We need a vehicle for our 50 mm robot figures. Kids who own a handful of them have nothing to drive them in. I'm after a push-along armoured carrier that a child can change by hand from a closed car into an open battle base, with no loose panels and no batteries. It carries six figures standing up, 60 g together. They are up to 20 mm across, with a hole in the foot for a 3 mm peg. Four of them should get in and out upright from either side or the back. I also want a turret on top and two guns on the bow. They should turn by hand and hold their aim, and a child should be able to pull them off and push them back on.

Closed up, it has to fit 240 x 160 x 130 mm and weigh under 320 g. Leave at least 12 mm under it for carpet. It should also stand on its tail, nose up, on a level shelf. Opening it must take no more than 10 N at the fingers. Expect a hand to press down on it with 50 N while driving, and someone to pull on a wheel with 90 N. It's for ages four and up, so small parts are allowed with the warning on the box, but it must pass EN 71-1.

Plan on 100,000 a year at a factory cost of $3.50, packed. We're a plastic toy moulder. Our toolroom only makes moulds that open straight, without side slides, and assembly is done by hand with small drivers and simple jigs.

The designer's answer:

The crew sets the size. A 50 mm figure lifted over a 3 mm peg that stands 2.5 mm high needs 52.5 mm of doorway. The deck also has to lie above the running gear, and the whole toy must stay under 130 mm with a turret on it. Two loads matter for strength: 50 N down from a hand and 90 N outward on one wheel. A hand at the back of the roof stands almost over the rear axle, so I give that axle the full 50 N, or 25 N per wheel.

**Getting a crew in from three sides**

A lift-off roof is the cheapest way to open the car. It is also a loose panel, and the figures could then enter only from above. I fold down both sides and the back instead. The side walls become platforms and the rear wall becomes a ramp.

The wheels leave only 56 mm of sill between their wells. Each side wall therefore has a 39 mm neck at the hinge and widens to 80 mm above the wheels. The two cab figures stand ahead of these doors, so the cab is open above, 68 mm wide, with room for fingers.

I would like deck and roof in one moulding, but the 62 mm high space between them would trap the core, and we have no side slides. The hull is therefore three mouldings: a chassis with the wheel wells, a body with the deck, and a roof. The deck lies 32.5 mm above the road. The screws on the centre line end at 30.5 mm and their pilot holes at 31.1 mm, so the deck stays closed above them.

**Material**

At 100,000 a year every plastic piece earns a steel injection mould. I use ABS throughout. Polypropylene would flex well in the catches, but solvent cement doesn't hold it, and I want to cement the roof. Plain polystyrene cements well but is brittle for spring arms. Walls are mostly 1.5 mm, with 2 mm on the body's skirt and 1.8 mm on the folding walls.

The mass limit decides the wheels. A solid wheel, 41 mm across and 24.6 mm wide, is about 32 cm³, or 34 g. Four would take 136 g of the 320 g. Mine are hollow from the inner side. All four come from one mould.

**Axles without slides**

A moulded stub for each wheel saves the steel, but each wheel then needs its own catch good for 90 N. With a through rod, a pull on one wheel is held by the opposite hub against the chassis.

The wheel's middle is 16 mm outside its bearing. The moment is 25 N x 16 mm = 400 N mm, which gives about 64 MPa in a 4 mm rod. A 3 mm rod would carry that too, at about 150 MPa, but a 90 N pull on one edge of the tread would bend it for good, at 90 x 20.5 / 2.65 = about 700 MPa. In the 4 mm rod that pull gives 90 x 20.5 / 6.28 = about 290 MPa, which low-carbon wire carries only if it is drawn hard enough. The order must set a yield strength above that, with room for the notches of the knurl. The rods are cut from wire, chamfered, knurled at both ends and nickel plated.

Each hub grips 8 mm of knurl, 4.2 mm over the crests in a 3.96 mm bore. A 90 N pull spread over π x 4 x 8 = 101 mm² is 0.9 MPa of shear.

A plain axle hole through the well wall would need a slide. I split it: an arch in the wall, open toward the road, bears on the rod, and a cradle just inside, open upward, stops it dropping out. The floor slopes up toward the tail while both axles lie at one height, so the rear rod runs in a rib that stands below the slope.

**Walls that latch by themselves**

A separate latch with a spring adds pieces and labour. I cut a springy arm free in each wall instead, 28 mm long and 2.6 mm thick. Its barb laps 1 mm behind a tab of the roof. The strain is 1.5 x 2.6 x 1 / 28² = 0.5%, about half of what ABS stands in repeated snapping. Bending the arm takes about 3.3 N. On the 45 degree ramp, with some friction, that becomes about 5 N at the finger tab.

The side walls turn on 3.6 mm pins, held between half seats in chassis and body. If a 50 N hand lands beside the hinge, each pin takes 25 N at 1.75 mm, or about 10 MPa, where ABS yields at about 40 MPa. That load pushes the chassis sill down, and the screws are too far away to hold it. Four clips hook the sills to the body, and two cross beams tie the sills together.

The rear wall's 4 mm pins drop into pockets of the body, and two posts on the roof keep them there. The posts stay dry and clear of the body's tail, so cement can't creep into the hinge.

The open side walls reach the road at about 102 degrees and the rear one at 115 degrees. If the toy is picked up open, stops hold them at 105 and 120 degrees.

**Turret, guns and teeth**

These are red ABS. Turret and guns push into plain sockets on split pegs. Each of the turret's four legs is 0.3 mm tight and presses with about 0.8 N, so friction at 8 mm radius gives about 8 N mm. That should hold an aim and still turn easily, but bent ABS relaxes, so the grip must also be measured on aged samples. A stiff stem between the legs takes the tilt when a barrel is pushed down, so the legs only have to grip. There is another foot peg in the turret's tub.

Seven teeth fill the nose as one strip, pegged and cemented. A keel on each carries a 50 N press at the tip with about 16 MPa, where a flat tooth would see 49 MPa.

**Assembly and service**

The teeth go into the body, then the side walls, laid open. The chassis comes next with its axles threaded and wheels pressed on. It clicks in and takes four bought 2.6 x 8 thread-forming screws. Then the rear wall drops in, the roof is cemented over it, and turret and guns push on. There is nothing to wire.

The side walls can be replaced by taking out the screws and freeing the clips with a blade. The rear wall can't be, because the roof is cemented. I accept that for a toy at this price.

**Check against the brief**

- Envelope: met, against 240 x 160 x 130 mm. It is 213.4 mm long, 142.6 mm wide and 114.5 mm high. Guns turned straight out make it about 152 mm wide.
- Mass: adding up the pieces gives about 288 g, and the specification carries that figure. It is under 320 g, and the first shots must be weighed.
- Ground clearance: met, for 12 mm is asked and there is 15 mm under the hinge lugs and 16.5 mm under the flat floor.
- Crew: met, with six pegs on the deck, at least 30 mm apart, and side doorways 40 mm wide for figures of 20 mm. The turret's cannon point over the cab and must be turned aside to fill it. A figure on the deck has 2.5 mm to spare under a catch tab, and none if it is lifted there to peg height. Under the turret's legs there is only 50.6 mm, which tolerances may use up, so figures should go round that spot.
- Standing on its tail: to be tested. It rests on two corner blocks 29 mm above the road line and on the rear tab's lip at about 95 mm. I estimate the centre of mass at 43 mm, between them.
- Opening force: about 5 N by calculation, to be tested against 10 N.
- 50 N hand: axles (64 MPa, where even soft steel yields at about 200 MPa) and hinge pins have margin, but the roof is to be tested. Its weak spot is the bar over the windscreen, which I stiffen with a flange and expect to give about 1.3 mm.
- 90 N on a wheel: to be tested on knurled samples, for a pull in line with the rod and for one on the edge of the tread. By calculation the 4 mm rod carries the first; the second hangs on the wire's yield strength. Before the chassis and wheel moulds and the wire are ordered, a sample wheel must stand 90 N at its edge.
- Turret and guns: aim and pull-off are to be tested. The guns are small parts, so the age warning stays.
- EN 71-1: to be tested. Tooth corners are rounded and the blind hubs cover the wire ends.
- Cost: not costed. Pieces, labour and packing must be added up against $3.50 before moulds are ordered. Straight-opening moulds, one wheel mould, moulded-in catches, four screws and a cemented roof serve it.

Two more weak spots stay open. Off the road, a side wall's small lug should hold only about 7 N at the tab before it springs past its stop. Lug and stop block must be made longer along the hinge. The rear wall's corners, where kerb meets pin, are its most stressed place if someone forces it past its stop. That stress has yet to be worked out, and the kerb, already 2 mm wider there, widened further if it is too high.

design.py (build123d, millimetres) builds the pieces and their assembly, and ends with product, the parts list, where each made piece names the folder of its shop programs. Its other words: bodies: what moves as one, the first standing still; joins: how the copies of a body hold; joints: a tree, each at 0 in the pose drawn; holds_by: the pair that keeps a setting, or hand, or load; lifted: off the floor for this move; stops: copies that meet at the end of a range; followers: pushed along until they touch; order: each copy with the way it comes from, and how far; show: about six seconds of the product at work; limbs: a latch, tab or flap that bends as part of its piece; yearly: how many are made in a year; spec: the ratings, loads, sizes and flows of such a product; turn: leaves its place by turning; tools: tool points with their payload. Part 1 of 2:

FILE: design.py
"""A push-along armoured carrier for toy robot figures, with three fold-down walls, a turret and two bow guns.

The pieces are laid out as the vehicle drives: X forward from its tail, Y to its left, Z up from the road."""

import functools
import math

from build123d import *


def tan(degrees):
    return math.tan(math.radians(degrees))


# Mouldings
WALL = 1.5
SKIRT = 2.0  # outer wall of the body
RIB = 1.0
DRAFT, RIB_DRAFT = 1.0, 0.6
LEAN = 2.0  # of the hull's sides
SEAM = 0.5  # between chassis and body
EDGE = 0.6  # radius of the edges underneath
CORNER, ROOF_CORNER, INSIDE_CORNER = 1.2, 2, 0.5  # radii
PLAY = 0.3  # on the diameter of every pin and axle
RELIEF = 1.0  # height of raised trim
ACROSS = 80  # reaches past either side

# Wheels and axles
WHEEL_R = 20.5  # all four come from one mould
WHEEL_Y = 46.7  # inner rim
WHEEL_WALL = 1.8
TREAD_FROM, TREAD_TO, TYRE_W, WHEEL_W = 1.8, 21.2, 22.4, 24.6  # from the inner rim
RIM_CHAMFER = 1.2
SIDEWALL_R = 17.6
DISH_R, CAP_R, DISH_DEPTH = 11.5, 5.0, 2.6  # the cap is fed in its middle, clear of the tread
GROOVES, GROOVE_W, GROOVE_DEPTH = 8, 2.6, 0.8
NOTCHES, NOTCH_W, NOTCH_DEPTH = 6, 1.6, 0.8
WHEEL_RIBS, WHEEL_RIB_FROM = 6, 13
HUB_D, HUB_OUT = 7.4, 2.5
AXLE_D, AXLE_L, AXLE_CHAMFER = 4.0, 135, 0.4  # stands a pull on the edge of a wheel
KNURL_L, GRIP_D, GRIP_L = 10, 3.96, 8  # a cross knurl, 4.2 over its crests, bites into the bore
REAR_AXLE, FRONT_AXLE = 33, 143
AXLE_Z = WHEEL_R
WHEEL_TURNS = {(FRONT_AXLE, 1): 58, (FRONT_AXLE, -1): 168, (REAR_AXLE, 1): -31, (REAR_AXLE, -1): 78}

# Chassis
FLOOR = 16.5
BOW_CREASE, BOW_SLOPE, BOW_BLEND = 163.5, 21, 6
STERN_CREASE, STERN_SLOPE, STERN_BLEND = 45, 10.5, 50
SPINE = 43.5  # half the floor between the wheel wells
ARCH_TOP = 44.5
ARCHES = [(8.4, 15, 62, 30), (118, 6, 172.5, 21)]  # rear edge and its lean, front edge and its lean
CHASSIS_TAIL, TAIL_NOTCH_X, TAIL_NOTCH_Y = 4.9, 9.5, 57.1
SILL_NOTCH = 56
AXLE_NOTCH_L, AXLE_NOTCH_Y = 7, 41
CRADLE_L, CRADLE_T = 7.8, 2.1
TROUGH_W, TROUGH_R, TROUGH_Y = 9.2, 2.2, 40.6
FLOOR_RIB_H, FLOOR_RIB_Y, FLOOR_RIB_RUN = 2.8, 22, (46, 137)
BEAM_T, BEAM_H, BEAM_Y, BEAM_OUT = 1.1, 8, 59, 2.4  # cross beams between the side walls' pin seats
CLIP_W, CLIP_IN, CLIP_Z, CLIP_BARB, CLIP_LEAD, CLIP_GAP = 9.5, 6, 30, 0.8, 30, 0.1  # hang each sill on the body
KERB_H, KERB_T = 3, 2  # ties each clip to its beam and pin seat

# Screws
SCREW_D, SCREW_L, SCREW_HEAD_D, SCREW_HEAD_H = 2.6, 8, 4.9, 2.15
WELL_D, WELL_MOUTH_R, RING_Z = 7.2, 1, 19.5
BOSS_D, PILOT_D, CLEAR_D, NEST_D, NEST = 5.5, 2.05, 3, 6.1, 1.2
SCREWS = [(101.5, 0, 22.5), (177, 48.5, 30), (177, -48.5, 30), (13, 0, 22.5)]  # x, y, height of the head's seat

# Body
HALF = 64.5
BODY_TAIL, TAIL_HALF = 6, 61.3
RIM_X, RIM_T, RIM_Y = 1.8, 2.2, 58.6  # the rim runs on round the chassis' tail: its back, its thickness, the inside of its corners
RIM_TOP = 27.5
WING_X, CHEEK_X, LIP_X, MOUTH_Y = 196, 210.6, 207.8, 30
BODY_PLAN = [(BODY_TAIL, TAIL_HALF), (62, HALF), (140, HALF), (WING_X, 58.2), (WING_X, 42.8), (CHEEK_X, 39.4), (CHEEK_X, MOUTH_Y), (LIP_X, MOUTH_Y)]
BUMPER_PLAN, BUMPER_T = [(190, 38), (209, 38), (202.4, 42.7), (196.8, 57), (194, 58.7), (190, 57)], 3.4
PAD_PLAN, PAD_TOP = [(175.3, 55), (192.5, 55), (192.5, 60.5), (175.3, 62.4)], 42
BROW_Y, BROW_T, BROW_R = 66.3, 2.2, 4  # ledges over the wheels
BELT, GLACIS_X, GLACIS_SLOPE = 53, 176, 15
DECK, BAY_Y, BAY_X, DASH_X, DASH_Y = 32.5, 39, 136, 152, 31
STEP_Y, STEP_EDGE, STEP_UNDER = 57.9, 58.7, 23.3  # the riser and toe under each doorway
SHELF, MOUTH_X = 38, 195  # the ledge on which the teeth lie
LIP_H, LIP_T, LIP_GAP, LIP_LEAD = 3, 1.2, 0.1, 0.3  # locates the roof and laps its cement
FIGURE_H = 50  # of the crew
FOOT_PEG_D, FOOT_PEG_H = 3, 2.5  # for the figures' feet
SEAT_X, SEAT_Y, SEAT_R, SEAT_H = 128, 19, 13, 11
FOOT_PEGS = [(x, y) for x in (30, 60, SEAT_X + 3) for y in (-SEAT_Y, SEAT_Y)]
GRILLE_X, GRILLE_L, GRILLE_W, GRILLE_BARS, GRILLE_PITCH = 185, 12, 2.6, 9, 5.5
LAMP_X, LAMP_Y, LAMP_D = 189, 47, 9

# Teeth
TEETH, TOOTH_PITCH, TOOTH_W, END_TOOTH_W, TOOTH_TIP, TOOTH_R = 7, 8.4, 5.8, 6.8, 213.4, 1.1
EJECTOR_X, EJECTOR_D, EJECTOR_DEPTH = 209.4, 3.4, 0.2  # marks under the middle and end teeth
JAW_T, JAW_L = 2.6, 12
KEEL_T, KEEL_H, KEEL_FROM, KEEL_TO = 2.4, 4, 202, 208  # the rib on each tooth, and where it has its full height
JAW_PEG_X, JAW_PEG_Y, JAW_PEG_D, JAW_PEG_L = 199, 16.8, 3, 3.5

# Side walls
DOOR_FROM, DOOR_TO, DOOR_GAP = 68.5, 108.5, 0.5
HINGE_Y, HINGE_Z, BARREL_R = 61.2, 20, 3.8
PIN_D, PIN_L = 3.6, 3
LUG_X, LUG_L, LUG_W, LUG_R = 92, 4, 2.3, 5.0
STOP_L, STOP_GAP, STOP_RIB_RUN = 8, 0.2, 9  # the block that stops the lower lug, its gap to the barrel, and its two ribs
SCORE_X, SCORE_W, SCORE_DEPTH = (72.5, 82, 101), 1.2, 0.4  # panel lines on the barrel's outer side
MARK_X, MARK_W, MARK_DEPTH = (72.8, 104.2), 0.5, 0.2  # two short lines under it
DOME_X, DOME_Z, DOME_D, DOME_Y, DOME_RISE = (74, 83), 29, 8, 67.6, 1.1
DOOR_ON_ROAD, DOOR_OPEN = 101.5, 105  # the open wall lies on the road; off the road its lug holds it
DOOR_MID = (DOOR_FROM + DOOR_TO) / 2
PLATE = 1.8
WING_FROM, WING_TO, DOOR_TOP, DOOR_CUT = 38, 118, 89, 8  # the wide upper part
WING_MID = (WING_FROM + WING_TO) / 2
LAP = 2  # of each wall over the roof's opening
TRIM_W, TRIM_IN = 1.4, 3.5
POCKETS, POCKET_PITCH, POCKET_L, POCKET_SPAN = 4, 9.2, 7.6, (-0.2, 2.2)  # core the barrel
DOOR_PEG_Z, DOOR_PEG_X = 66, 22
GRIP_TAB_L, GRIP_TAB_H, GRIP_LIP, GRIP_LIP_T = 32, 8, 2.5, 2  # a finger tab on each wall stands clear of the eave
CLIP_X, BEAM_X = (DOOR_FROM + CLIP_IN, DOOR_TO - CLIP_IN), (DOOR_FROM - BEAM_OUT, DOOR_TO + BEAM_OUT)

# Rear wall
GATE_X, GATE_Z, GATE_HALF, GATE_GAP = PLATE + GRIP_LIP, 31.5, 54.2, 0.3  # on its tail the toy stands on the tab's lip and the two corner blocks
GATE_PIN_D, GATE_PIN_L = 4, 4  # the barrel runs on as its pins
EYE_FOOT, EYE_TOP, EYE_LEAD, GUTTER_GAP = 29, 38, 0.5, 0.5  # corner blocks that carry the pins; room under the barrel between them
HEEL_W, HEEL_RUN, HEEL_FOOT = 8, 6, 25.3  # two heels butt against the rim, down to that height
GATE_RIM, GATE_OPENING, GATE_STOP_Y = 1.7, 46, 30
GATE_RIM_FLARE = 2  # each side kerb is so much wider where it joins the barrel
GATE_POCKETS, GATE_POCKET_PITCH, GATE_POCKET_L, GATE_POCKET_SPAN = 6, 14.5, 13, (-0.8, 0.8)
GATE_PANELS, GATE_PANEL_PITCH, GATE_PANEL_FOOT = 3, 35, 14
TREADS, TREAD_PITCH, TREAD_L, GATE_PEG_Y = 6, 7, 44, 36
GATE_ON_ROAD, GATE_OPEN = 115, 120  # it lies on the road as a ramp; off the road its heels hold it

# The catch of each wall
KEEPER_Z, KEEPER_W, KEEPER_GAP = DECK + FIGURE_H + FOOT_PEG_H, 12, 0.5  # a figure walks upright under it; its gap over the arm
CATCH_Z = KEEPER_Z - KEEPER_GAP  # top of the arm
CATCH_L, CATCH_T, CATCH_DEPTH, CATCH_ROOT = 28, 2.6, 6.5, 12  # from root to barb; thickness; how far it stands in; the rib at its root
CATCH_TRAVEL, CATCH_BEND = 2.4, 3.2  # room under the arm, which is its stop; degrees that clear the keeper
BARB_X, BARB_W, BARB_H, BARB_RAMP, BARB_LEAD = 11, 8, 1.5, 45, 30  # the ramp holds the wall, the lead shuts it
BARB_NOSE = 1.5  # the lead starts this far under the arm's top, so the nose swings in clear of the keeper
SLIT_L, SLIT_H = 10, 3
PANEL_TOP = CATCH_Z - CATCH_T - CATCH_TRAVEL - 1.5

# Roof
ROOF_TOP, EAVE, EAVE_SLOPE, ROOF_HALF = 96, 90, 40, 61.1
ROOF_TAIL = BODY_TAIL + (BELT - FLOOR) * tan(LEAN)
SCREEN_FOOT, SCREEN_TOP, CAB_X = 59, 136, 166
ROOF_PLAN = [(ROOF_TAIL, 58.8), (46, ROOF_HALF), (122, ROOF_HALF), (140, 42), (CAB_X, 33)]  # its rim lies wholly on the body's flat top
WINDOW_PLAN = [(152, 3), (161, 3), (160, 27), (152, 29)]
COCKPIT_FROM, COCKPIT_Y, COCKPIT_R, COCKPIT_SILL = 108, 34, 6, 81  # the cab is open above, for the crew and two fingers
HEADER_X, HEADER_T, HEADER_H = 146, 1.1, 6.5  # back, thickness and depth of the flange under the windscreen's top bar
POST_FOOT, POST_TOP, POST_LEAD, POST_GAP = GATE_Z + (GATE_PIN_D + PLAY) / 2, 78, 0.4, 0.6  # the gap to the body's tail keeps cement from the hinge
LOUVRE_X, LOUVRES, LOUVRE_PITCH, LOUVRE_L, LOUVRE_W, LOUVRE_Y = 34, 6, 5, 26, 2.4, 26
KEEPER_BACK = WALL + (KEEPER_Z - BELT) * tan(LEAN)
DOOR_KEEPER = HINGE_Y - ROOF_HALF + KEEPER_BACK  # how far in from the wall the edge lies on which a barb bears
GATE_KEEPER = ROOF_TAIL - GATE_X + KEEPER_BACK

# Split pegs of the turret and guns, which a child plugs in and pulls off
TIGHT, PAD_L = 0.3, 2.5  # each leg is drawn unbent, its pad this far into the socket's wall
HOOK, HOOK_L, HOOK_GAP = 0.4, 2.2, 0.2

# Turret
TURRET_X, RACE_R, RACE_H, COLLAR_H, COLLAR_LAND = 78, 26.5, 1.5, 12, 2.8
TURRET_R, TURRET_TOP_R, TURRET_H, TURRET_WAIST, TUB_R = 26, 18, 17, 4.5, 12.5
TURRET_PEG_D, TURRET_LEG_T, TURRET_LEG_W, SPIGOT_T = 16, 1.1, 5.4, 1.3
TURRET_PAD_LAND = 1  # spreads the wear
CANNON_Y, POD_W, POD_L, POD_H = 18.5, 11, 33, 12
SLEEVE_D, SLEEVE_TO, CANNON_D, CANNON_TO = 8, 48, 4.4, 60

# Bow guns
GUN_X, GUN_Y, PEDESTAL_D, PEDESTAL_H, SOCKET_L = 166, 50, 13.2, 5.5, 9
GUN_PEG_D, GUN_STEM_T, GUN_SLIT, GUN_LEG_W = 10, 4.6, 1.1, 5
GUN_BORE_Z, GUN_L, GUN_D = 7.5, 26, 4.4
BREECH_FROM, BREECH_TO, BREECH_H, BREECH_W, BREECH_WEB = -8, 7, 8, 7, 2.2
JACKET_D, JACKET_TO, VENTS, VENT_D, VENT_PITCH = 6.4, 17, 3, 2, 3.2
GUN_IN, GUN_OUT = 93, 194.5  # until the barrel meets the cab


def both(half):
    """A whole outline from its left half."""
    return [*half, *((x, -y) for x, y in reversed(half))]


def box(x0, x1, y0, y1):
    return [(x0, y0), (x1, y0), (x1, y1), (x0, y1)]


def spaced(count, pitch):
    """Even steps about zero."""
    return [(k - (count - 1) / 2) * pitch for k in range(count)]


def flipped(points, side):
    return [(x, side * y) for x, y in points]


def figure(plane, points, inset=0, radius=0):
    """A sketch of one outline, moved in by inset, with round corners."""
    with BuildSketch(plane) as sketch:
        Polygon(*points, align=None)
        if inset:
            offset(amount=-inset, kind=Kind.INTERSECTION)
        if radius:
            fillet(sketch.vertices(), radius)
    return sketch.sketch


def tapered(points, z0, z1, lean, inset=0, at=None, radius=0):
    """The two ends of a wall that leans in as it rises. The outline holds at the height at, or else at z0."""
    at = z0 if at is None else at
    return [figure(Plane.XY.offset(z), points, inset + (z - at) * tan(lean), radius) for z in (z0, z1)]


def post(x, y, z0, z1, d, draft=DRAFT, mode=Mode.ADD):
    """A round post or hole, d across at z0, that narrows toward z1."""
    ends = {z0: d / 2, z1: d / 2 - abs(z1 - z0) * tan(draft)}
    low, high = sorted(ends)
    with Locations((x, y, low)):
        if draft:
            Cone(ends[low], ends[high], high - low, align=(Align.CENTER, Align.CENTER, Align.MIN), mode=mode)
        else:
            Cylinder(d / 2, high - low, align=(Align.CENTER, Align.CENTER, Align.MIN), mode=mode)


def side_plane(y):
    """Shows X and Z at y; its normal points to the right."""
    return Plane.XZ.offset(-y)


def across(side_view, half, lean, at):
    """A bar of that side view. Its ends stand half to each side at the height at, and lean in as they rise."""
    end = [(half - (z - at) * tan(lean), z) for z in (0, BELT)]
    with BuildPart() as bar:
        extrude(side_view, amount=ACROSS, both=True)
        extrude(figure(Plane.YZ, [*end, *((-y, z) for y, z in reversed(end))]), amount=ACROSS, both=True, mode=Mode.INTERSECT)
    return bar.part


def turned(u, v, degrees):
    return tuple(Vector(u, v).rotate(Axis.Z, degrees))[:2]


def tail_x(z):
    return BODY_TAIL + (z - FLOOR) * tan(LEAN)


def floor_z(x):
    return FLOOR + max(0, x - BOW_CREASE) * tan(BOW_SLOPE) + max(0, STERN_CREASE - x) * tan(STERN_SLOPE)


def hood_z(x):
    return BELT - max(0, x - GLACIS_X) * tan(GLACIS_SLOPE)


def glacis(x, y):
    """A place on the bonnet's slope."""
    return Pos(x, y, hood_z(x)) * Rot(0, GLACIS_SLOPE, 0)


def under_floor(rise=0):
    """Side view of all that lies below the floor, raised by rise."""
    with BuildSketch(Plane.XZ) as sketch:
        Polygon((-50, -30), (260, -30), *((x, floor_z(x)) for x in (260, BOW_CREASE, STERN_CREASE, -50)), align=None)
        if rise:
            offset(amount=rise, kind=Kind.INTERSECTION)
        for x, blend in ((BOW_CREASE, BOW_BLEND), (STERN_CREASE, STERN_BLEND)):
            fillet(sketch.vertices().sort_by_distance((x, FLOOR, 0))[0], blend - rise)
    return sketch.sketch


@functools.cache
def wheel_wells(grow=0):
    """The room for the four wheels, grown all round."""
    with BuildPart() as wells:
        for rear, rear_lean, front, front_lean in ARCHES:
            rear_edge = [(rear + (z - floor_z(rear)) * tan(rear_lean), z) for z in (ARCH_TOP, 0)]
            front_edge = [(front - (z - floor_z(front)) * tan(front_lean), z) for z in (0, ARCH_TOP)]
            extrude(figure(Plane.XZ, rear_edge + front_edge, -grow, 2 + grow), amount=2 * ACROSS, both=True)
        spine = [(SPINE - grow + (z - FLOOR) * tan(DRAFT), z) for z in (-10, BELT)]
        extrude(figure(Plane.YZ, [*spine, *((-y, z) for y, z in reversed(spine))]), amount=250, both=True, mode=Mode.SUBTRACT)
    return wells.part


def floor_edges(part):
    """The edges round a solid's underside."""
    faces = [f for f in part.faces() if f.normal_at().Z < -0.9 and abs(f.center().Z - floor_z(f.center().X)) < 0.5]
    edges = [e for f in faces for e in f.edges()]
    return [e for e in edges if edges.count(e) == 1]


def axle_arch(x, y, grow=0):
    """Side view of the notch whose crown bears on an axle."""
    with BuildSketch(side_plane(y)) as sketch:
        with Locations((x, AXLE_Z)):
            Circle((AXLE_D + PLAY) / 2)
        Polygon((x - AXLE_NOTCH_L / 2, FLOOR - 1), (x + AXLE_NOTCH_L / 2, FLOOR - 1), (x + AXLE_NOTCH_L / 2 - 0.1, floor_z(x) + 0.8),
                (x + 1.5, AXLE_Z + 1.2), (x - 1.5, AXLE_Z + 1.2), (x - AXLE_NOTCH_L / 2 + 0.1, floor_z(x) + 0.8), align=None)
        if grow:
            offset(amount=grow)
    return sketch.sketch


def open_seat(plane, centre, d, way, length=10):
    """A half-round seat for a pin, open up (way 1) or down (way -1), with flanks that lead the pin in."""
    u, v = centre
    r, flare = d / 2, length * tan(3)
    with BuildSketch(plane) as sketch:
        with BuildLine():
            ThreePointArc((u - r, v), (u, v - way * r), (u + r, v))
            Polyline((u + r, v), (u + r + flare, v + way * length), (u - r - flare, v + way * length), (u - r, v))
        make_face()
    return sketch.sketch


def trough(inset=0):
    """Side view of the rib in which the rear axle lies."""
    foot, top = TROUGH_W / 2, TROUGH_W / 2 + 10 * tan(4)
    outline = [(REAR_AXLE - foot, FLOOR), (REAR_AXLE + foot, FLOOR), (REAR_AXLE + top, FLOOR + 10), (REAR_AXLE - top, FLOOR + 10)]
    return figure(Plane.XZ, outline, inset, TROUGH_R - inset)


def clip_faces():
    """Where a sill clip has the outer face of its stem, under the barb, and the tip of the barb."""
    riser = STEP_Y - WALL - (CLIP_Z - STEP_UNDER - WALL) * tan(DRAFT)
    return SILL_NOTCH + (CLIP_Z + CLIP_GAP - FLOOR - WALL) * tan(RIB_DRAFT), riser + CLIP_BARB


def clip_bar(x, side, outline):
    """A bar of that front view, as wide as a sill clip."""
    with BuildPart() as bar:
        extrude(figure(Plane.YZ.offset(x), [(side * y, z) for y, z in outline]), amount=CLIP_W, both=True)
        loft(tapered(box(x - CLIP_W / 2, x + CLIP_W / 2, -ACROSS, ACROSS), FLOOR, DECK + 1, DRAFT), ruled=True, mode=Mode.INTERSECT)
    return bar.part


def make_chassis():
    plan = both([(CHASSIS_TAIL - SKIRT - SEAM - (floor_z(CHASSIS_TAIL) - FLOOR) * tan(LEAN), TAIL_HALF - 0.2), *BODY_PLAN[1:]])
    with BuildPart() as room:
        extrude(figure(Plane.XY, box(-10, 230, -ACROSS, ACROSS)), amount=BELT + 10)
        extrude(under_floor(WALL), amount=ACROSS, both=True, mode=Mode.SUBTRACT)
        add(wheel_wells(WALL), mode=Mode.SUBTRACT)
    with BuildPart() as chassis:
        # The pan, with four wheel wells and a notch in each sill
        loft(tapered(plan, FLOOR - 1, BELT, LEAN, SKIRT + SEAM, at=FLOOR), ruled=True)
        extrude(under_floor(), amount=ACROSS, both=True, mode=Mode.SUBTRACT)
        add(wheel_wells(), mode=Mode.SUBTRACT)
        for side in (1, -1):
            extrude(figure(Plane.XY, flipped(box(DOOR_FROM, DOOR_TO, SILL_NOTCH, ACROSS), side)), amount=BELT, mode=Mode.SUBTRACT)
        fillet(floor_edges(chassis.part), EDGE)
        # Rib for the rear axle, and a tower for each screw
        with BuildPart() as rib:
            extrude(trough(), amount=TROUGH_Y, both=True)
            fillet(rib.edges().filter_by(Axis.Y, reverse=True), EDGE)
        add(room.part, mode=Mode.SUBTRACT)
        extrude(trough(WALL), amount=TROUGH_Y - WALL, both=True, mode=Mode.SUBTRACT)
        with BuildPart() as towers:
            for x, y, seat in SCREWS:
                post(x, y, FLOOR, seat + WALL, WELL_D + 2 * WALL)
                post(x, y, seat + WALL, seat + WALL + NEST, NEST_D + 2 * RIB)
            extrude(under_floor(WALL / 2), amount=ACROSS, both=True, mode=Mode.SUBTRACT)
            add(wheel_wells(WALL / 2), mode=Mode.SUBTRACT)
            x, y, seat = SCREWS[-1]
            with BuildPart():
                post(x, y, seat + WALL, RING_Z, WELL_D + 2 * WALL - 0.2)
                extrude(under_floor(WALL / 2), amount=ACROSS, both=True, mode=Mode.INTERSECT)
            fillet(towers.edges().filter_by(GeomType.CIRCLE).filter_by(lambda e: abs(e.arc_center.Z - RING_Z) < 0.01), EDGE)
        for x, y, seat in SCREWS:
            post(x, y, FLOOR - 1, seat, WELL_D, mode=Mode.SUBTRACT)
            post(x, y, seat - 1, seat + WALL + 1, CLEAR_D, 0, Mode.SUBTRACT)
            post(x, y, seat + WALL + NEST, seat + WALL, NEST_D, 5, Mode.SUBTRACT)
        fillet(chassis.edges().filter_by(GeomType.CIRCLE).filter_by(lambda e: (e.arc_center - Vector(*SCREWS[0][:2], FLOOR)).length < 0.01), WELL_MOUTH_R)
        # Low ribs on the floor
        for side in (1, -1):
            y = side * FLOOR_RIB_Y
            loft(tapered(box(*FLOOR_RIB_RUN, y - RIB / 2, y + RIB / 2), FLOOR + WALL / 2, FLOOR + WALL + FLOOR_RIB_H, RIB_DRAFT, at=FLOOR + WALL), ruled=True)
        # Two beams run from sill to sill, beside the side walls' pins
        for x in BEAM_X:
            loft(tapered(box(x - BEAM_T / 2, x + BEAM_T / 2, -BEAM_Y, BEAM_Y), FLOOR + WALL / 2, FLOOR + WALL + BEAM_H, RIB_DRAFT, at=FLOOR + WALL), ruled=True)
        for side in (1, -1):
            # Each axle end bears in a notch of the well's wall, and a cradle inside keeps it there
            for x in (REAR_AXLE, FRONT_AXLE):
                cradle = flipped(box(x - CRADLE_L / 2, x + CRADLE_L / 2, AXLE_NOTCH_Y - CRADLE_T, AXLE_NOTCH_Y + 0.3), side)
                loft(tapered(cradle, FLOOR + WALL / 2 + 0.5, AXLE_Z + 1.4, DRAFT), ruled=True)
                extrude(open_seat(side_plane(side * AXLE_NOTCH_Y), (x, AXLE_Z), AXLE_D + PLAY, 1), amount=side * 4, mode=Mode.SUBTRACT)
                extrude(axle_arch(x, side * AXLE_NOTCH_Y), amount=-side * 4, mode=Mode.SUBTRACT)
            # Lower halves of the seats for the side walls' pins
            for x in (DOOR_FROM - PIN_L, DOOR_TO):
                extrude(figure(Plane.XY.offset(FLOOR + WALL), flipped(box(x, x + PIN_L, SILL_NOTCH - WALL, HINGE_Y + 0.6), side)), amount=HINGE_Z - FLOOR - WALL)
            extrude(open_seat(Plane.YZ.offset(DOOR_FROM - PIN_L), (side * HINGE_Y, HINGE_Z), PIN_D + PLAY, 1, 1), amount=DOOR_TO - DOOR_FROM + 2 * PIN_L, mode=Mode.SUBTRACT)
            # Two clips on the edge of the notch hook over the body's riser, so the sill can't drop from the pins
            (stem, tip), barb = clip_faces(), CLIP_Z + CLIP_GAP
            clip = [(SILL_NOTCH - WALL - 0.1, FLOOR + WALL), (SILL_NOTCH, FLOOR + WALL), (stem, barb), (tip, barb), (tip, barb + 0.4),
                    (tip - (DECK - barb - 0.4) * tan(CLIP_LEAD), DECK), (stem - WALL + 0.1, DECK)]
            for x, beam in zip(CLIP_X, BEAM_X):
                add(clip_bar(x, side, clip))
                kerb = box(beam, x + math.copysign(CLIP_W / 2 - 0.3, x - beam), SILL_NOTCH - KERB_T - 0.1, SILL_NOTCH - 0.1)
                loft(tapered(flipped(kerb, side), FLOOR + WALL, FLOOR + WALL + KERB_H, DRAFT), ruled=True)
            # Room for the corner of the body's rim
            loft(tapered(flipped(box(0, TAIL_NOTCH_X, TAIL_NOTCH_Y, ACROSS), side), FLOOR, BELT, -DRAFT, at=floor_z(CHASSIS_TAIL)), ruled=True, mode=Mode.SUBTRACT)
    return chassis.part


@functools.cache
def body_form(depth):
    """The body as a solid: its outside at depth 0, the room under it at depth 1."""
    top = [(-10, 0), (230, 0), (230, hood_z(230)), (GLACIS_X, BELT), (-10, BELT)]
    wall, skirt = WALL * depth, SKIRT * depth
    with BuildPart() as form:
        loft(tapered(both(BODY_PLAN), FLOOR - 2, BELT + 2, LEAN, skirt, at=FLOOR), ruled=True)
        extrude(figure(Plane.XZ, top, wall), amount=ACROSS, both=True, mode=Mode.INTERSECT)
        # The mouth between the cheeks; the bay and its two doorways
        loft(tapered(box(MOUTH_X, 230, -MOUTH_Y, MOUTH_Y), SHELF - wall, BELT + 2, -LEAN, -skirt, at=FLOOR), ruled=True, mode=Mode.SUBTRACT)
        if not depth:
            fillet([e for e in form.edges() if e.center().Z > hood_z(e.center().X) - 0.01 and min(abs(e.center().X - x) for x in (GLACIS_X, ROOF_TAIL)) > 0.01
                    or abs(e.tangent_at().Z) > 0.9 and abs(e.center().Y) > MOUTH_Y + 3 and e.center().X > ROOF_TAIL], CORNER)
        bay = [(-10, BAY_Y), (DOOR_FROM, BAY_Y), (DOOR_FROM, ACROSS), (DOOR_TO, ACROSS), (DOOR_TO, BAY_Y), (BAY_X, BAY_Y), (DASH_X, DASH_Y)]
        loft(tapered(both(bay), DECK - wall, BELT + 5, -DRAFT, -wall, at=STEP_UNDER + WALL), ruled=True, mode=Mode.SUBTRACT)
        for side in (1, -1):
            step = flipped(box(DOOR_FROM, DOOR_TO, STEP_Y, ACROSS), side)
            loft(tapered(step, STEP_UNDER + WALL - wall, BELT + 5, -DRAFT, -wall, at=STEP_UNDER + WALL), ruled=True, mode=Mode.SUBTRACT)
    return form.part


def doorway(side):
    """The gap in the skirt and step in which a side wall's barrel turns."""
    return tapered(flipped(box(DOOR_FROM, DOOR_TO, STEP_EDGE, 2 * ACROSS), side), FLOOR - 3, STEP_UNDER + WALL, DRAFT, at=STEP_UNDER + WALL)


def clip_slot(x, side):
    """The gap in deck and riser on whose floor a sill clip hooks."""
    half = CLIP_W / 2 + 0.2
    return tapered(flipped(box(x - half, x + half, SILL_NOTCH - WALL - CLIP_BARB - 0.4, STEP_EDGE), side), CLIP_Z, DECK + 1, -3)


def lug_stop(side):
    """A block under a doorway's toe, whose face meets the whole flank of the lower lug. Two ribs carry its load up to the deck."""
    def flank(along):
        inward, up = turned(along, LUG_W / 2, DOOR_OPEN - 90)
        return side * (HINGE_Y - inward), HINGE_Z + up

    nose, heel = flank(math.sqrt((BARREL_R + STOP_GAP) ** 2 - (LUG_W / 2) ** 2)), flank(LUG_R + 0.2)
    with BuildPart() as stop:
        extrude(figure(Plane.YZ.offset(LUG_X), [nose, (side * STEP_EDGE, STEP_UNDER), (side * STEP_Y, STEP_UNDER + 1), (heel[0], STEP_UNDER + 1), heel]), amount=STOP_L / 2, both=True)
        for x in spaced(2, STOP_L - WALL):
            ends = ((STEP_UNDER, RIB, WALL + 0.5), (DECK - WALL / 2, RIB + 0.2, STOP_RIB_RUN))
            loft([figure(Plane.XY.offset(z), flipped(box(LUG_X + x - t / 2, LUG_X + x + t / 2, STEP_Y - run, STEP_Y - WALL / 2), side)) for z, t, run in ends], ruled=True)
    return stop.part


def tail_room(grow=0):
    """The room for the chassis' tail, inside the rim and under the gutter."""
    under, inside = DECK - WALL, RIM_X + RIM_T
    outline = [(inside - 0.1, FLOOR), (inside, RIM_TOP - 0.7), (tail_x(RIM_TOP) + 1, RIM_TOP), (tail_x(under) + SKIRT, under), (TAIL_NOTCH_X + 3, under), (TAIL_NOTCH_X + 3, FLOOR)]
    return across(figure(Plane.XZ, outline, -grow), RIM_Y + grow, DRAFT, RIM_TOP)


def tail_rim():
    """The rim round the chassis' tail. Above it the rear wall's barrel lies in a gutter, and each pin in the pocket of a corner block"""
    front, seat = BODY_TAIL + SKIRT, (GATE_PIN_D + PLAY) / 2
    gutter, back = GATE_Z - GATE_PIN_D / 2 - GUTTER_GAP, GATE_X - seat
    block = [(RIM_X, floor_z(RIM_X)), (front, floor_z(front)), (front, EYE_TOP), ((EYE_TOP - EYE_FOOT) * tan(DRAFT), EYE_TOP), (0, EYE_FOOT), (RIM_X, RIM_TOP)]
    with BuildSketch(Plane.XZ) as pocket:
        with BuildLine():
            Polyline((GATE_X, GATE_Z - seat), (front + 1, GATE_Z - seat), (front + 1, EYE_TOP), (back - EYE_LEAD, EYE_TOP), (back - 0.1, EYE_TOP - 1), (back, GATE_Z))
            RadiusArc((back, GATE_Z), (GATE_X, GATE_Z - seat), -seat)
        make_face()
    with BuildPart() as rim:
        add(across(figure(Plane.XZ, block), TAIL_HALF - 0.1, LEAN, FLOOR))
        fillet([e for e in rim.edges() if e.center().X < BODY_TAIL and (abs(e.center().Y) > RIM_Y or e.center().Z < RIM_TOP - 1)], EDGE)
        between_blocks = [(-1, RIM_TOP), (RIM_X, RIM_TOP), (GATE_X, gutter), (front + 1, gutter), (front + 1, BELT), (-1, BELT)]
        add(across(figure(Plane.XZ, between_blocks), GATE_HALF + GATE_GAP, -DRAFT, GATE_Z), mode=Mode.SUBTRACT)
        add(across(pocket.sketch, RIM_Y, -DRAFT, GATE_Z), mode=Mode.SUBTRACT)
    return rim.part


def brows():
    """From where to where the ledge over each wheel runs."""
    return [(rear + (ARCH_TOP - floor_z(rear)) * tan(rear_lean), front - (ARCH_TOP - floor_z(front)) * tan(front_lean)) for rear, rear_lean, front, front_lean in ARCHES]


def seat_back():
    with BuildPart() as back:
        revolve(figure(Plane.XZ, [(SEAT_R - 0.7, 0), (SEAT_R + 0.7, 0), (SEAT_R + 0.5, SEAT_H), (SEAT_R - 0.5, SEAT_H)]), Axis.Z)
        loft(tapered(box(-2 * SEAT_R, -SEAT_R / 2, -2 * SEAT_R, 2 * SEAT_R), 0, SEAT_H, 8), ruled=True, mode=Mode.INTERSECT)
    return back.part


def make_body():
    with BuildPart() as body:
        add(body_form(0))
        # Armour pads and bumpers on the nose
        for side in (1, -1):
            loft(tapered(flipped(PAD_PLAN, side), FLOOR, PAD_TOP, LEAN, radius=1), ruled=True)
        with BuildPart():
            for side in (1, -1):
                loft(tapered(flipped(BUMPER_PLAN, side), FLOOR, BELT, LEAN), ruled=True)
            extrude(under_floor(BUMPER_T), amount=ACROSS, both=True, mode=Mode.INTERSECT)
        extrude(under_floor(), amount=ACROSS, both=True, mode=Mode.SUBTRACT)
        add(wheel_wells(), mode=Mode.SUBTRACT)
        for side in (1, -1):
            loft(doorway(side), ruled=True, mode=Mode.SUBTRACT)
        fillet([e for e in floor_edges(body.part) if e.center().X > TAIL_NOTCH_X], EDGE)
        # A ledge over each wheel
        for x0, x1 in brows():
            for side in (1, -1):
                loft(tapered(flipped(box(x0, x1, BROW_Y - 3 * BROW_R, BROW_Y), side), ARCH_TOP, ARCH_TOP + BROW_T, LEAN, radius=BROW_R), ruled=True)
        add(body_form(1), mode=Mode.SUBTRACT)
        add(tail_rim())
        add(tail_room(), mode=Mode.SUBTRACT)
        for side in (1, -1):
            # Upper halves of the seats for a side wall's pins
            for x in (DOOR_FROM - WALL, DOOR_TO):
                extrude(figure(Plane.XY.offset(HINGE_Z), flipped(box(x + 0.1, x + WALL - 0.1, STEP_Y - 0.5, HALF - 1), side)), amount=STEP_UNDER - HINGE_Z + 0.5)
            seat = open_seat(Plane.YZ.offset(DOOR_MID), (side * HINGE_Y, HINGE_Z), PIN_D + PLAY, -1, 5)
            extrude(seat, amount=(DOOR_TO - DOOR_FROM) / 2 + PIN_L, both=True, mode=Mode.SUBTRACT)
            # Its open stop, and the ledges for the chassis' clips
            add(lug_stop(side))
            for x in CLIP_X:
                loft(clip_slot(x, side), ruled=True, mode=Mode.SUBTRACT)
            # Gun pedestal, headlamp, socket for the teeth and a seat back in the cab
            post(GUN_X, side * GUN_Y, BELT - 0.5, BELT + PEDESTAL_H, PEDESTAL_D, 2)
            post(GUN_X, side * GUN_Y, BELT - 1, BELT + PEDESTAL_H - SOCKET_L, PEDESTAL_D - 0.6, 2)
            post(GUN_X, side * GUN_Y, BELT - SOCKET_L, BELT + SOCKET_L, GUN_PEG_D, 0, Mode.SUBTRACT)
            post(GUN_X, side * GUN_Y, BELT + PEDESTAL_H, BELT + PEDESTAL_H - 0.4, GUN_PEG_D + 0.8, 46, Mode.SUBTRACT)
            with Locations(glacis(LAMP_X, side * LAMP_Y)):
                Cone(LAMP_D / 2 + 0.6, LAMP_D / 2 - 1, 2 * RELIEF + 1)
            post(JAW_PEG_X, side * JAW_PEG_Y, SHELF - 1, SHELF - JAW_PEG_L, JAW_PEG_D + 2.6)
            post(JAW_PEG_X, side * JAW_PEG_Y, SHELF - JAW_PEG_L - 1, SHELF + 1, JAW_PEG_D + PLAY, 0, Mode.SUBTRACT)
            with Locations((SEAT_X, side * SEAT_Y, DECK)):
                add(seat_back())
        # Screw bosses; the front two are cored from above as sockets for the figures' weapons
        for x, y, seat in SCREWS:
            top = hood_z(x) - 1 if y else DECK - 1
            post(x, y, seat + WALL, top, BOSS_D, -DRAFT)
            post(x, y, seat, seat + SCREW_L + 0.6, PILOT_D, 0, Mode.SUBTRACT)
            post(x, y, seat + WALL, seat + WALL + 0.4, SCREW_D + 0.2, 45, Mode.SUBTRACT)
            if y:
                post(x, y, BELT + 1, seat + SCREW_L + 0.6 + WALL, FOOT_PEG_D + 0.3, DRAFT, Mode.SUBTRACT)
        # Foot pegs, the bonnet's grille, and lips that locate the roof
        for x, y in FOOT_PEGS:
            post(x, y, DECK, DECK + FOOT_PEG_H, FOOT_PEG_D)
        for y in spaced(GRILLE_BARS, GRILLE_PITCH):
            extrude(figure(Plane(glacis(GRILLE_X, y)).offset(-0.3), box(-GRILLE_L / 2, GRILLE_L / 2, -GRILLE_W / 2, GRILLE_W / 2)), amount=RELIEF + 0.3, taper=20)
        with BuildPart():
            inset = WALL + LIP_GAP
            loft([*tapered(both(ROOF_PLAN), BELT, BELT + LIP_H - 2 * LIP_LEAD, LEAN, inset), figure(Plane.XY.offset(BELT + LIP_H), both(ROOF_PLAN), inset + LIP_LEAD)], ruled=True)
            loft(tapered(both(ROOF_PLAN), BELT, BELT + LIP_H, -DRAFT, inset + LIP_T), ruled=True, mode=Mode.SUBTRACT)
            for gap in (box(WING_FROM - 6, WING_TO + 6, -ACROSS, ACROSS), box(0, WING_FROM, -GATE_OPENING - 3, GATE_OPENING + 3)):
                extrude(figure(Plane.XY.offset(BELT), gap), amount=LIP_H, mode=Mode.SUBTRACT)
    return body.part


@functools.cache
def roof_form(depth):
    """The roof as a solid: its outside at depth 0, the room under it at depth 1."""
    wall = WALL * depth
    tail_eave = [(ROOF_TAIL + (z - EAVE) / tan(EAVE_SLOPE), z) for z in (ROOF_TOP, EAVE - 10)]
    side_view = [(-10, 0), (CAB_X + 5, 0), (CAB_X + 5, SCREEN_FOOT - 5), (SCREEN_TOP, ROOF_TOP), *tail_eave]
    eave = [(ACROSS, 0), (ACROSS, EAVE - (ACROSS - ROOF_HALF) * tan(EAVE_SLOPE)), (30, EAVE + (ROOF_HALF - 30) * tan(EAVE_SLOPE))]
    with BuildPart() as form:
        loft(tapered(both(ROOF_PLAN), BELT - depth, ROOF_TOP + 2, LEAN, wall, at=BELT), ruled=True)
        extrude(figure(Plane.XZ, side_view, wall), amount=ACROSS, both=True, mode=Mode.INTERSECT)
        extrude(figure(Plane.YZ, [*eave, *((-y, z) for y, z in reversed(eave))], wall), amount=200, mode=Mode.INTERSECT)
        fillet([e for e in form.edges() if e.center().Z > BELT + 0.1], ROOF_CORNER - depth * (ROOF_CORNER - INSIDE_CORNER))
    return form.part


def roof_openings():
    """The doorways of the three walls, from inside the roof outward. A tab of each lintel is the keeper of a catch."""
    def arch(a, b, keeper):
        top, cut, flare, half = DOOR_TOP - LAP, DOOR_CUT - 1, (DOOR_TOP - BELT) * tan(LEAN), KEEPER_W / 2
        tab = [(keeper + half + 3, top), (keeper + half, KEEPER_Z), (keeper - half, KEEPER_Z), (keeper - half - 3, top)]
        return [(a - flare, BELT - 2), (b + flare, BELT - 2), (b, top - cut), (b - cut, top), *tab, (a + cut, top), (a, top - cut)]

    with BuildPart() as openings:
        for side in (1, -1):
            doorway_arch = arch(WING_FROM + LAP + 1, WING_TO - LAP - 1, WING_MID + BARB_X)
            extrude(figure(side_plane(side * (ROOF_HALF - 4)), doorway_arch), amount=-side * ACROSS)
        extrude(figure(Plane.YZ.offset(ROOF_TAIL + 4), arch(-GATE_OPENING, GATE_OPENING, -BARB_X)), amount=-ACROSS)
    return openings.part


def cockpit():
    """The opening over the cab."""
    return tapered(box(COCKPIT_FROM, CAB_X, -COCKPIT_Y, COCKPIT_Y), COCKPIT_SILL, ROOF_TOP + 1, -3, at=ROOF_TOP, radius=COCKPIT_R)


def post_front(z):
    """The front of a corner post, which stands clear of the body's tail."""
    return tail_x(GATE_Z) - POST_GAP + (z - GATE_Z) * tan(RIB_DRAFT)


def post_section(side, z, front, rear=GATE_X - GATE_PIN_D / 2):
    draft = (z - GATE_Z) * tan(RIB_DRAFT)
    return figure(Plane.XY.offset(z), flipped(box(rear + draft, front, GATE_HALF + 2 * GATE_GAP + draft, RIM_Y - GATE_GAP - draft), side))


def make_roof():
    with BuildPart() as roof:
        add(roof_form(0))
        # Two corner posts plug dry into the body's pockets and keep the rear wall's pins down
        for side in (1, -1):
            loft([post_section(side, z, post_front(z)) for z in (POST_FOOT, BELT)], ruled=True)
            loft([*(post_section(side, z, ROOF_TAIL + 2 * ROOF_CORNER) for z in (BELT, POST_TOP - 6)), post_section(side, POST_TOP, ROOF_TAIL + 2 * ROOF_CORNER, ROOF_TAIL)], ruled=True)
        chamfer(roof.edges().group_by(Axis.Z)[0], POST_LEAD)
        with BuildPart(mode=Mode.SUBTRACT):
            add(roof_form(1))
            # A flange stays under the windscreen's top bar, from one side of the cab to the other
            header = box(HEADER_X, HEADER_X + HEADER_T, -ACROSS, ACROSS)
            loft(tapered(header, COCKPIT_SILL - HEADER_H, ROOF_TOP, -RIB_DRAFT, at=COCKPIT_SILL), ruled=True, mode=Mode.SUBTRACT)
        add(roof_openings(), mode=Mode.SUBTRACT)
        for side in (1, -1):
            loft(tapered(flipped(WINDOW_PLAN, side), SCREEN_FOOT, ROOF_TOP, -3, radius=2), ruled=True, mode=Mode.SUBTRACT)
        # Race and collar for the turret
        post(TURRET_X, 0, EAVE, ROOF_TOP + 1, TURRET_PEG_D + 1, 0, Mode.SUBTRACT)
        with BuildSketch(Plane.XZ.shift_origin((TURRET_X, 0, ROOF_TOP))):
            Polygon((RACE_R - 3.4, -0.5), (RACE_R + 0.4, -0.5), (RACE_R, RACE_H), (RACE_R - 3, RACE_H), align=None)
            r, foot = TURRET_PEG_D / 2, RACE_H - COLLAR_H
            Polygon((r + 0.6, RACE_H), (r + 0.1, RACE_H - 0.5), (r, foot + COLLAR_LAND), (r, foot), (r + 1.3, foot), (r + 1.45, -0.5), (r + 3.4, -0.5), (r + 3, RACE_H),
                    align=None)
        revolve(axis=Axis((TURRET_X, 0, 0), (0, 0, 1)))
        # The open cockpit, and vent slots over the bay
        loft(cockpit(), ruled=True, mode=Mode.SUBTRACT)
        with BuildSketch(Plane.XY.offset(ROOF_TOP)):
            with Locations((LOUVRE_X, 0)):
                with GridLocations(LOUVRE_PITCH, 2 * LOUVRE_Y, LOUVRES, 2):
                    Rectangle(LOUVRE_W, LOUVRE_L)
        extrude(amount=-WALL, taper=3, mode=Mode.SUBTRACT)
    return roof.part


def barb_depths(keeper):
    """How far in from its wall a barb has its foot, crest and tip. The keeper's edge bears on the ramp between foot and crest."""
    foot = keeper - (KEEPER_GAP - 0.1) / tan(BARB_RAMP)
    crest = foot + (BARB_H - 0.1) / tan(BARB_RAMP)
    return foot, crest, crest + 0.3 + (BARB_H + BARB_NOSE) / tan(BARB_LEAD)


def catch(x, y, keeper):
    """A springy arm, cut free in the plate, with its barb at x. The barb clicks behind the keeper, and a pull on the wall cams it out again."""
    root, end, under = x - CATCH_L, x + BARB_W / 2, y - CATCH_T
    foot, crest, tip = barb_depths(keeper)
    slot = [(root, y), (end, y), (end, under), (root, under), (root, under - CATCH_TRAVEL), (end + 2, under - CATCH_TRAVEL), (end + 2, y + SLIT_H), (root, y + SLIT_H)]
    with BuildSketch() as cut:
        Polygon(*slot, align=None)
        fillet(cut.vertices().group_by(Axis.X)[0] + cut.vertices().group_by(Axis.X)[-1], 1)
    extrude(cut.sketch, amount=PLATE, dir=(0, 0, 1), mode=Mode.SUBTRACT)
    loft(tapered(box(root - CATCH_ROOT, end, under, y), 0, -CATCH_DEPTH, -DRAFT), ruled=True)
    with BuildPart() as barb:
        profile = [(under, 0), (under, -tip), (y - BARB_NOSE, -tip), (y + BARB_H, -crest - 0.3), (y + BARB_H, -crest), (y + 0.1, -foot), (y, 0)]
        extrude(figure(Plane.YZ.offset(x), profile), amount=BARB_W / 2, both=True)
        loft(tapered(box(end - BARB_W, end, under, y + SLIT_H), 0, -tip, -DRAFT), ruled=True, mode=Mode.INTERSECT)
    add(barb.part)


def frame(points):
    """Raised trim that follows an outline on a wall's outside."""
    with BuildPart() as trim:
        loft(tapered(points, PLATE, PLATE + RELIEF, 15), ruled=True)
        loft(tapered(points, PLATE, PLATE + RELIEF, -15, TRIM_W + 0.4), ruled=True, mode=Mode.SUBTRACT)
    return trim.part


def grip_tab(x, top):
    """The corners of the finger tab on a wall's top edge, from right to left."""
    half = GRIP_TAB_L / 2
    return [(x + half + GRIP_TAB_H, top), (x + half, top + GRIP_TAB_H), (x - half, top + GRIP_TAB_H), (x - half - GRIP_TAB_H, top)]


def grip_lip(x, top):
    """The rounded lip on the outside of a finger tab."""
    half, edge = GRIP_TAB_L / 2 - 1, top + GRIP_TAB_H - 0.3
    with BuildPart() as lip:
        loft(tapered(box(x - half, x + half, edge - GRIP_LIP_T, edge), PLATE, PLATE + GRIP_LIP, 3, radius=0.8), ruled=True)
        fillet(lip.edges().group_by(Axis.Z)[-1], 0.5)
    return lip.part


def hinge_pins(d, half):
    """A round bar along x, whose chamfered ends are a wall's pins."""
    with BuildPart() as pins:
        Cylinder(d / 2, 2 * half, rotation=(0, 90, 0))
        chamfer(pins.edges().filter_by(GeomType.CIRCLE), 0.3)
    return pins.part


def barrel(half):
    """A side wall's hinge barrel, with panel lines across its outer side and two short lines underneath."""
    with BuildPart() as hinge:
        Cylinder(BARREL_R, 2 * half, rotation=(0, 90, 0))
        fillet(hinge.edges().filter_by(GeomType.CIRCLE), EDGE + 0.2)
        for plane, way, places, width, depth in ((Plane.XZ, 1, SCORE_X, SCORE_W, SCORE_DEPTH), (Plane.XY, -1, MARK_X, MARK_W, MARK_DEPTH)):
            for x in places:
                vee = [(x - DOOR_MID + u * width, BARREL_R + v * depth) for u, v in ((-1, 1), (0, -1), (1, 1))]
                extrude(figure(plane, flipped(vee, way)), amount=BARREL_R, both=True, mode=Mode.SUBTRACT)
        add(hinge_pins(PIN_D, half + PIN_L))
    return hinge.part


def make_right_wall():
    """x runs along the hinge toward the nose, y up the wall, z outward."""
    half, waist, top = (DOOR_TO - DOOR_FROM) / 2 - DOOR_GAP, BELT + DOOR_GAP - HINGE_Z, DOOR_TOP - HINGE_Z
    rear, front, middle, catch_y = WING_FROM - DOOR_MID, WING_TO - DOOR_MID, WING_MID - DOOR_MID, CATCH_Z - HINGE_Z
    outline = [(-half, 2), (half, 2), (half, waist), (front, waist), (front, top - DOOR_CUT), (front - DOOR_CUT, top), *grip_tab(middle, top),
               (rear + DOOR_CUT, top), (rear, top - DOOR_CUT), (rear, waist), (-half, waist)]
    with BuildPart() as wall:
        loft(tapered(outline, 0, PLATE, 3, 0.05, radius=1), ruled=True)
        add(grip_lip(middle, top))
        add(barrel(half))
        # Two lugs on the barrel; the lower one is the open stop
        with BuildSketch(Plane.YZ.offset(LUG_X - DOOR_MID)):
            with Locations((-LUG_R / 2, 0)):
                Rectangle(LUG_R, LUG_W)
            with Locations((0, LUG_R / 2)):
                Rectangle(LUG_W, LUG_R)
            Circle(LUG_R, mode=Mode.INTERSECT)
        extrude(amount=LUG_L / 2, both=True)
        # Two domed lamps, cored from inside
        for x in DOME_X:
            r, shoulder = DOME_D / 2, DOME_Y - HINGE_Y - DOME_RISE
            with BuildSketch(Plane.XZ.shift_origin((x - DOOR_MID, 0, 0)).offset(HINGE_Z - DOME_Z)) as dome:
                with BuildLine():
                    Polyline((0, shoulder + DOME_RISE), (0, 1), (r, 1), (r - 0.1, shoulder))
                    TangentArc((0, shoulder + DOME_RISE), (r - 0.1, shoulder), tangent=(1, 0))
                make_face()
            revolve(dome.sketch, Axis((x - DOOR_MID, DOME_Z - HINGE_Z, 0), (0, 0, 1)))
            post(x - DOOR_MID, DOME_Z - HINGE_Z, 0, shoulder - 0.8, DOME_D - 2 * WALL, mode=Mode.SUBTRACT)
        # Pockets that core the barrel, trim, a panel that stiffens the neck, foot pegs and the catch
        for x in spaced(POCKETS, POCKET_PITCH):
            loft(tapered(box(x - POCKET_L / 2, x + POCKET_L / 2, *POCKET_SPAN), BARREL_R - 2, -BARREL_R, DRAFT), ruled=True, mode=Mode.SUBTRACT)
        add(frame(box(rear + TRIM_IN, front - TRIM_IN, waist + TRIM_IN, PANEL_TOP - HINGE_Z)))
        armour = box(TRIM_IN - half, half - TRIM_IN, DOME_Z - HINGE_Z + DOME_D / 2 + TRIM_W, waist + TRIM_W)
        loft(tapered(armour, PLATE, PLATE + RELIEF / 2, 30), ruled=True)
        for x in (middle - DOOR_PEG_X, middle + DOOR_PEG_X):
            post(x, DOOR_PEG_Z - HINGE_Z, 0, -FOOT_PEG_H, FOOT_PEG_D)
        catch(middle + BARB_X, catch_y, DOOR_KEEPER)
    return wall.part


def make_left_wall():
    with BuildPart() as wall:
        add(mirror(make_right_wall(), Plane.YZ, mode=Mode.PRIVATE))
    return wall.part

def make_rear_wall():
    """x runs along the hinge, y up the wall, z outward."""
    top, catch_y, r = DOOR_TOP - GATE_Z, CATCH_Z - GATE_Z, GATE_PIN_D / 2
    right = [(-GATE_HALF, 0), (GATE_HALF, 0), (GATE_HALF, top - DOOR_CUT), (GATE_HALF - DOOR_CUT, top)]
    left = [(DOOR_CUT - GATE_HALF, top), (-GATE_HALF, top - DOOR_CUT)]
    with BuildPart() as wall:
        loft(tapered([*right, *grip_tab(0, top), *left], 0, PLATE, 3, 0.05, radius=0.6), ruled=True)
        add(grip_lip(0, top))
        add(hinge_pins(GATE_PIN_D, GATE_HALF + GATE_PIN_L))
        # Pockets that core the barrel
        for x in spaced(GATE_POCKETS, GATE_POCKET_PITCH):
            loft(tapered(box(x - GATE_POCKET_L / 2, x + GATE_POCKET_L / 2, *GATE_POCKET_SPAN), r - WALL, -r, DRAFT), ruled=True, mode=Mode.SUBTRACT)
        # A heel beside each pin lies flat on the back of the rim when the wall is right down, so the pins are pushed aft, into their pockets
        root, tip = (turned(z - GATE_Z, GATE_X - RIM_X, -GATE_OPEN) for z in (RIM_TOP + 1, HEEL_FOOT))
        for x in spaced(2, 2 * GATE_HALF - HEEL_W - 1):
            extrude(figure(Plane.YZ.offset(x), [root, tip, (tip[0] + 1, tip[1]), (tip[0] + HEEL_RUN, root[1])]), amount=HEEL_W / 2, both=True)
        # A kerb along the sides and top, with two pads that shut against the roof. It widens toward each heel and runs into the barrel at the pin
        foot = [(x * (GATE_HALF - GATE_RIM_FLARE), -r) for x in (-1, 1)]
        with BuildPart():
            loft(tapered(right + left, 0, -GATE_RIM, -DRAFT, 0.05, radius=0.6), ruled=True)
            loft(tapered(foot + right[2:] + left, 0, -GATE_RIM, DRAFT, TRIM_W), ruled=True, mode=Mode.SUBTRACT)
        lintel = tail_x(DOOR_TOP - LAP) - GATE_X
        for x in (-GATE_STOP_Y, GATE_STOP_Y):
            loft(tapered(box(x - 3, x + 3, top - LAP, top - 0.2), 0, 0.1 - lintel, -DRAFT), ruled=True)
        # Treads and foot pegs inside, three raised panels outside, two vision slits and the catch
        with BuildSketch():
            with Locations((0, top / 2 - 3)):
                with GridLocations(0, TREAD_PITCH, 1, TREADS):
                    Rectangle(TREAD_L, TRIM_W)
        extrude(amount=-RELIEF, taper=15)
        for x in (-GATE_PEG_Y, GATE_PEG_Y):
            post(x, DOOR_PEG_Z - GATE_Z, 0, -FOOT_PEG_H, FOOT_PEG_D)
        for x in spaced(GATE_PANELS, GATE_PANEL_PITCH):
            half = (GATE_PANEL_PITCH - TRIM_IN) / 2
            add(frame(box(x - half, x + half, GATE_PANEL_FOOT, PANEL_TOP - GATE_Z)))
        for x in (-GATE_PANEL_PITCH, GATE_PANEL_PITCH):
            extrude(figure(Plane.XY, box(x - SLIT_L / 2, x + SLIT_L / 2, catch_y - SLIT_H, catch_y), radius=1), amount=PLATE, mode=Mode.SUBTRACT)
        catch(BARB_X, catch_y, GATE_KEEPER)
    return wall.part


def make_tooth_strip():
    """In the vehicle's own place: seven flat teeth on a bar that reaches to the body's lip."""
    row = (TEETH - 1) / 2 * TOOTH_PITCH + END_TOOTH_W - TOOTH_W / 2
    with BuildPart() as strip:
        loft(tapered(box(MOUTH_X, MOUTH_X + JAW_L, -row, row), SHELF, SHELF + JAW_T, 3, radius=TOOTH_R), ruled=True)
        for k, y in enumerate(spaced(TEETH, TOOTH_PITCH)):
            y0, y1 = -row if k == 0 else y - TOOTH_W / 2, row if k == TEETH - 1 else y + TOOTH_W / 2
            loft(tapered(box(MOUTH_X + 2, TOOTH_TIP, y0, y1), SHELF, SHELF + JAW_T, 3, radius=TOOTH_R), ruled=True)
            # A low keel ties the tooth back to the bar
            foot = figure(Plane.XY.offset(SHELF + JAW_T), box(MOUTH_X + 2, TOOTH_TIP - 1, y - KEEL_T / 2, y + KEEL_T / 2), 0, 0.9)
            ridge = figure(Plane.XY.offset(SHELF + JAW_T + KEEL_H), box(KEEL_FROM, KEEL_TO, y - KEEL_T / 2, y + KEEL_T / 2), KEEL_H * tan(2), 0.9)
            loft([foot, ridge], ruled=True)
            if k in (0, TEETH // 2, TEETH - 1):
                post(EJECTOR_X, y, SHELF, SHELF + EJECTOR_DEPTH, EJECTOR_D, 0, Mode.SUBTRACT)
        fillet(strip.edges().group_by(Axis.Z)[-1], 0.4)
        for side in (1, -1):
            post(JAW_PEG_X, side * JAW_PEG_Y, SHELF, SHELF - JAW_PEG_L, JAW_PEG_D, 0)
        chamfer(strip.edges().group_by(Axis.Z)[0], 0.4)
    return strip.part


def make_wheel():
    """z runs outward from the inner rim."""
    crown, face, bore_end = WHEEL_R - (TYRE_W - TREAD_FROM) * tan(DRAFT), WHEEL_W - DISH_DEPTH, AXLE_L / 2 - WHEEL_Y
    inside, hub = WHEEL_R - WHEEL_WALL - 0.1, HUB_D / 2
    with BuildPart() as wheel:
        with BuildSketch(Plane.XZ) as section:
            # Tread, sidewall, dish and cap outside; hollow from the inner side, round a hub tube
            Polygon((inside, 0), (WHEEL_R - RIM_CHAMFER, 0), (WHEEL_R, TREAD_FROM), (crown, TYRE_W), (SIDEWALL_R, TYRE_W), (SIDEWALL_R - 0.3, WHEEL_W),
                    (DISH_R + 1.5, WHEEL_W), (DISH_R, face), (CAP_R, face), (CAP_R - 2.5, WHEEL_W), (0, WHEEL_W), (0, -HUB_OUT), (hub - 0.2, -HUB_OUT),
                    (hub + 0.1, face - WALL), (DISH_R + 0.9, face - WALL), (DISH_R + 2.4, WHEEL_W - WHEEL_WALL), (SIDEWALL_R - WHEEL_WALL, WHEEL_W - WHEEL_WALL),
                    (SIDEWALL_R - WHEEL_WALL + 0.3, TYRE_W - WALL), (inside - 0.4, TYRE_W - WALL), align=None)
            for corner, radius in (((crown, TYRE_W), TYRE_W - TREAD_TO), ((SIDEWALL_R - 0.3, WHEEL_W), 1.4), ((WHEEL_R, TREAD_FROM), 1),
                                   ((hub + 0.1, face - WALL), INSIDE_CORNER), ((inside - 0.4, TYRE_W - WALL), INSIDE_CORNER)):
                fillet(section.vertices().sort_by_distance((*corner, 0))[0], radius)
        revolve(axis=Axis.Z)
        # Grooves across the tread, along the draw, and notches in the sidewall
        groove = [figure(Plane.XY.offset(z), [(r - GROOVE_DEPTH, -0.5), (r + GROOVE_DEPTH, 0.5 - GROOVE_W), (r + GROOVE_DEPTH, GROOVE_W - 0.5), (r - GROOVE_DEPTH, 0.5)])
                  for z, r in ((-0.1, WHEEL_R - RIM_CHAMFER + 0.4), (TREAD_FROM, WHEEL_R), (TYRE_W + 0.1, crown))]
        with BuildPart(mode=Mode.PRIVATE) as cutter:
            loft(groove, ruled=True)
        with PolarLocations(0, GROOVES, 180 / GROOVES):
            add(cutter.part, mode=Mode.SUBTRACT)
        with BuildSketch(Plane.XY.offset(WHEEL_W)):
            with PolarLocations((DISH_R + WHEEL_R) / 2, NOTCHES, 180 / GROOVES):
                Rectangle(WHEEL_R - DISH_R, NOTCH_W)
        extrude(amount=-NOTCH_DEPTH, taper=20, mode=Mode.SUBTRACT)
        # Ribs between hub and tread
        with BuildPart(mode=Mode.PRIVATE) as rib:
            loft(tapered(box(hub - 0.5, inside + 0.1, -RIB / 2, RIB / 2), WHEEL_RIB_FROM, TYRE_W - 1, -RIB_DRAFT), ruled=True)
            extrude(figure(Plane.XZ, box(DISH_R + 0.5, SIDEWALL_R - 1, TYRE_W - 1, WHEEL_W - WHEEL_WALL + 0.3)), amount=RIB / 2 + (TYRE_W - 1 - WHEEL_RIB_FROM) * tan(RIB_DRAFT), both=True)
        with PolarLocations(0, WHEEL_RIBS, 180 / GROOVES + 180 / NOTCHES):
            add(rib.part)
        # The blind bore guides the axle, then grips its knurl
        post(0, 0, -HUB_OUT, bore_end, GRIP_D, 0, Mode.SUBTRACT)
        post(0, 0, -HUB_OUT, bore_end - GRIP_L, AXLE_D + 0.4, RIB_DRAFT, Mode.SUBTRACT)
        post(0, 0, -HUB_OUT, 0.4 - HUB_OUT, AXLE_D + 1, 45, Mode.SUBTRACT)
    return wheel.part


def make_axle():
    # Both ends are knurled over KNURL_L
    with BuildPart() as axle:
        Cylinder(AXLE_D / 2, AXLE_L)
        chamfer(axle.edges().filter_by(GeomType.CIRCLE), AXLE_CHAMFER)
    return axle.part


def make_screw():
    r, head = SCREW_D / 2, SCREW_HEAD_D / 2
    with BuildPart() as screw:
        with BuildSketch(Plane.XZ) as section:
            Polygon((0, -SCREW_L), (0.25, -SCREW_L), (r, 2.1 - SCREW_L), (r, 0), (head, 0), (head, SCREW_HEAD_H), (0, SCREW_HEAD_H), align=None)
            fillet(section.vertices().sort_by_distance((head, SCREW_HEAD_H, 0))[0], 1.1)
        revolve(axis=Axis.Z)
        for plane in (Plane.XZ, Plane.YZ):
            extrude(figure(plane, [(-0.4, 0.6), (0.4, 0.6), (1.3, SCREW_HEAD_H), (-1.3, SCREW_HEAD_H)]), amount=0.3, both=True, mode=Mode.SUBTRACT)
    return screw.part


def split_peg(d, length, top, land=0):
    """Section of the legs for a socket of that diameter and length. Each runs free down to a pad that presses in the socket's end, and has a bead beyond it."""
    root, pad, neck = (d - PLAY) / 2, d / 2 + TIGHT, -length - HOOK_GAP
    return [(0, top), (0, neck - HOOK_L), (pad - 0.7, neck - HOOK_L), (pad + HOOK, neck - HOOK - 0.2), (pad + HOOK, neck - HOOK / 2), (pad, neck),
            (pad, land - length), (root + 0.1, PAD_L - length), (root, 0), (root, top)]
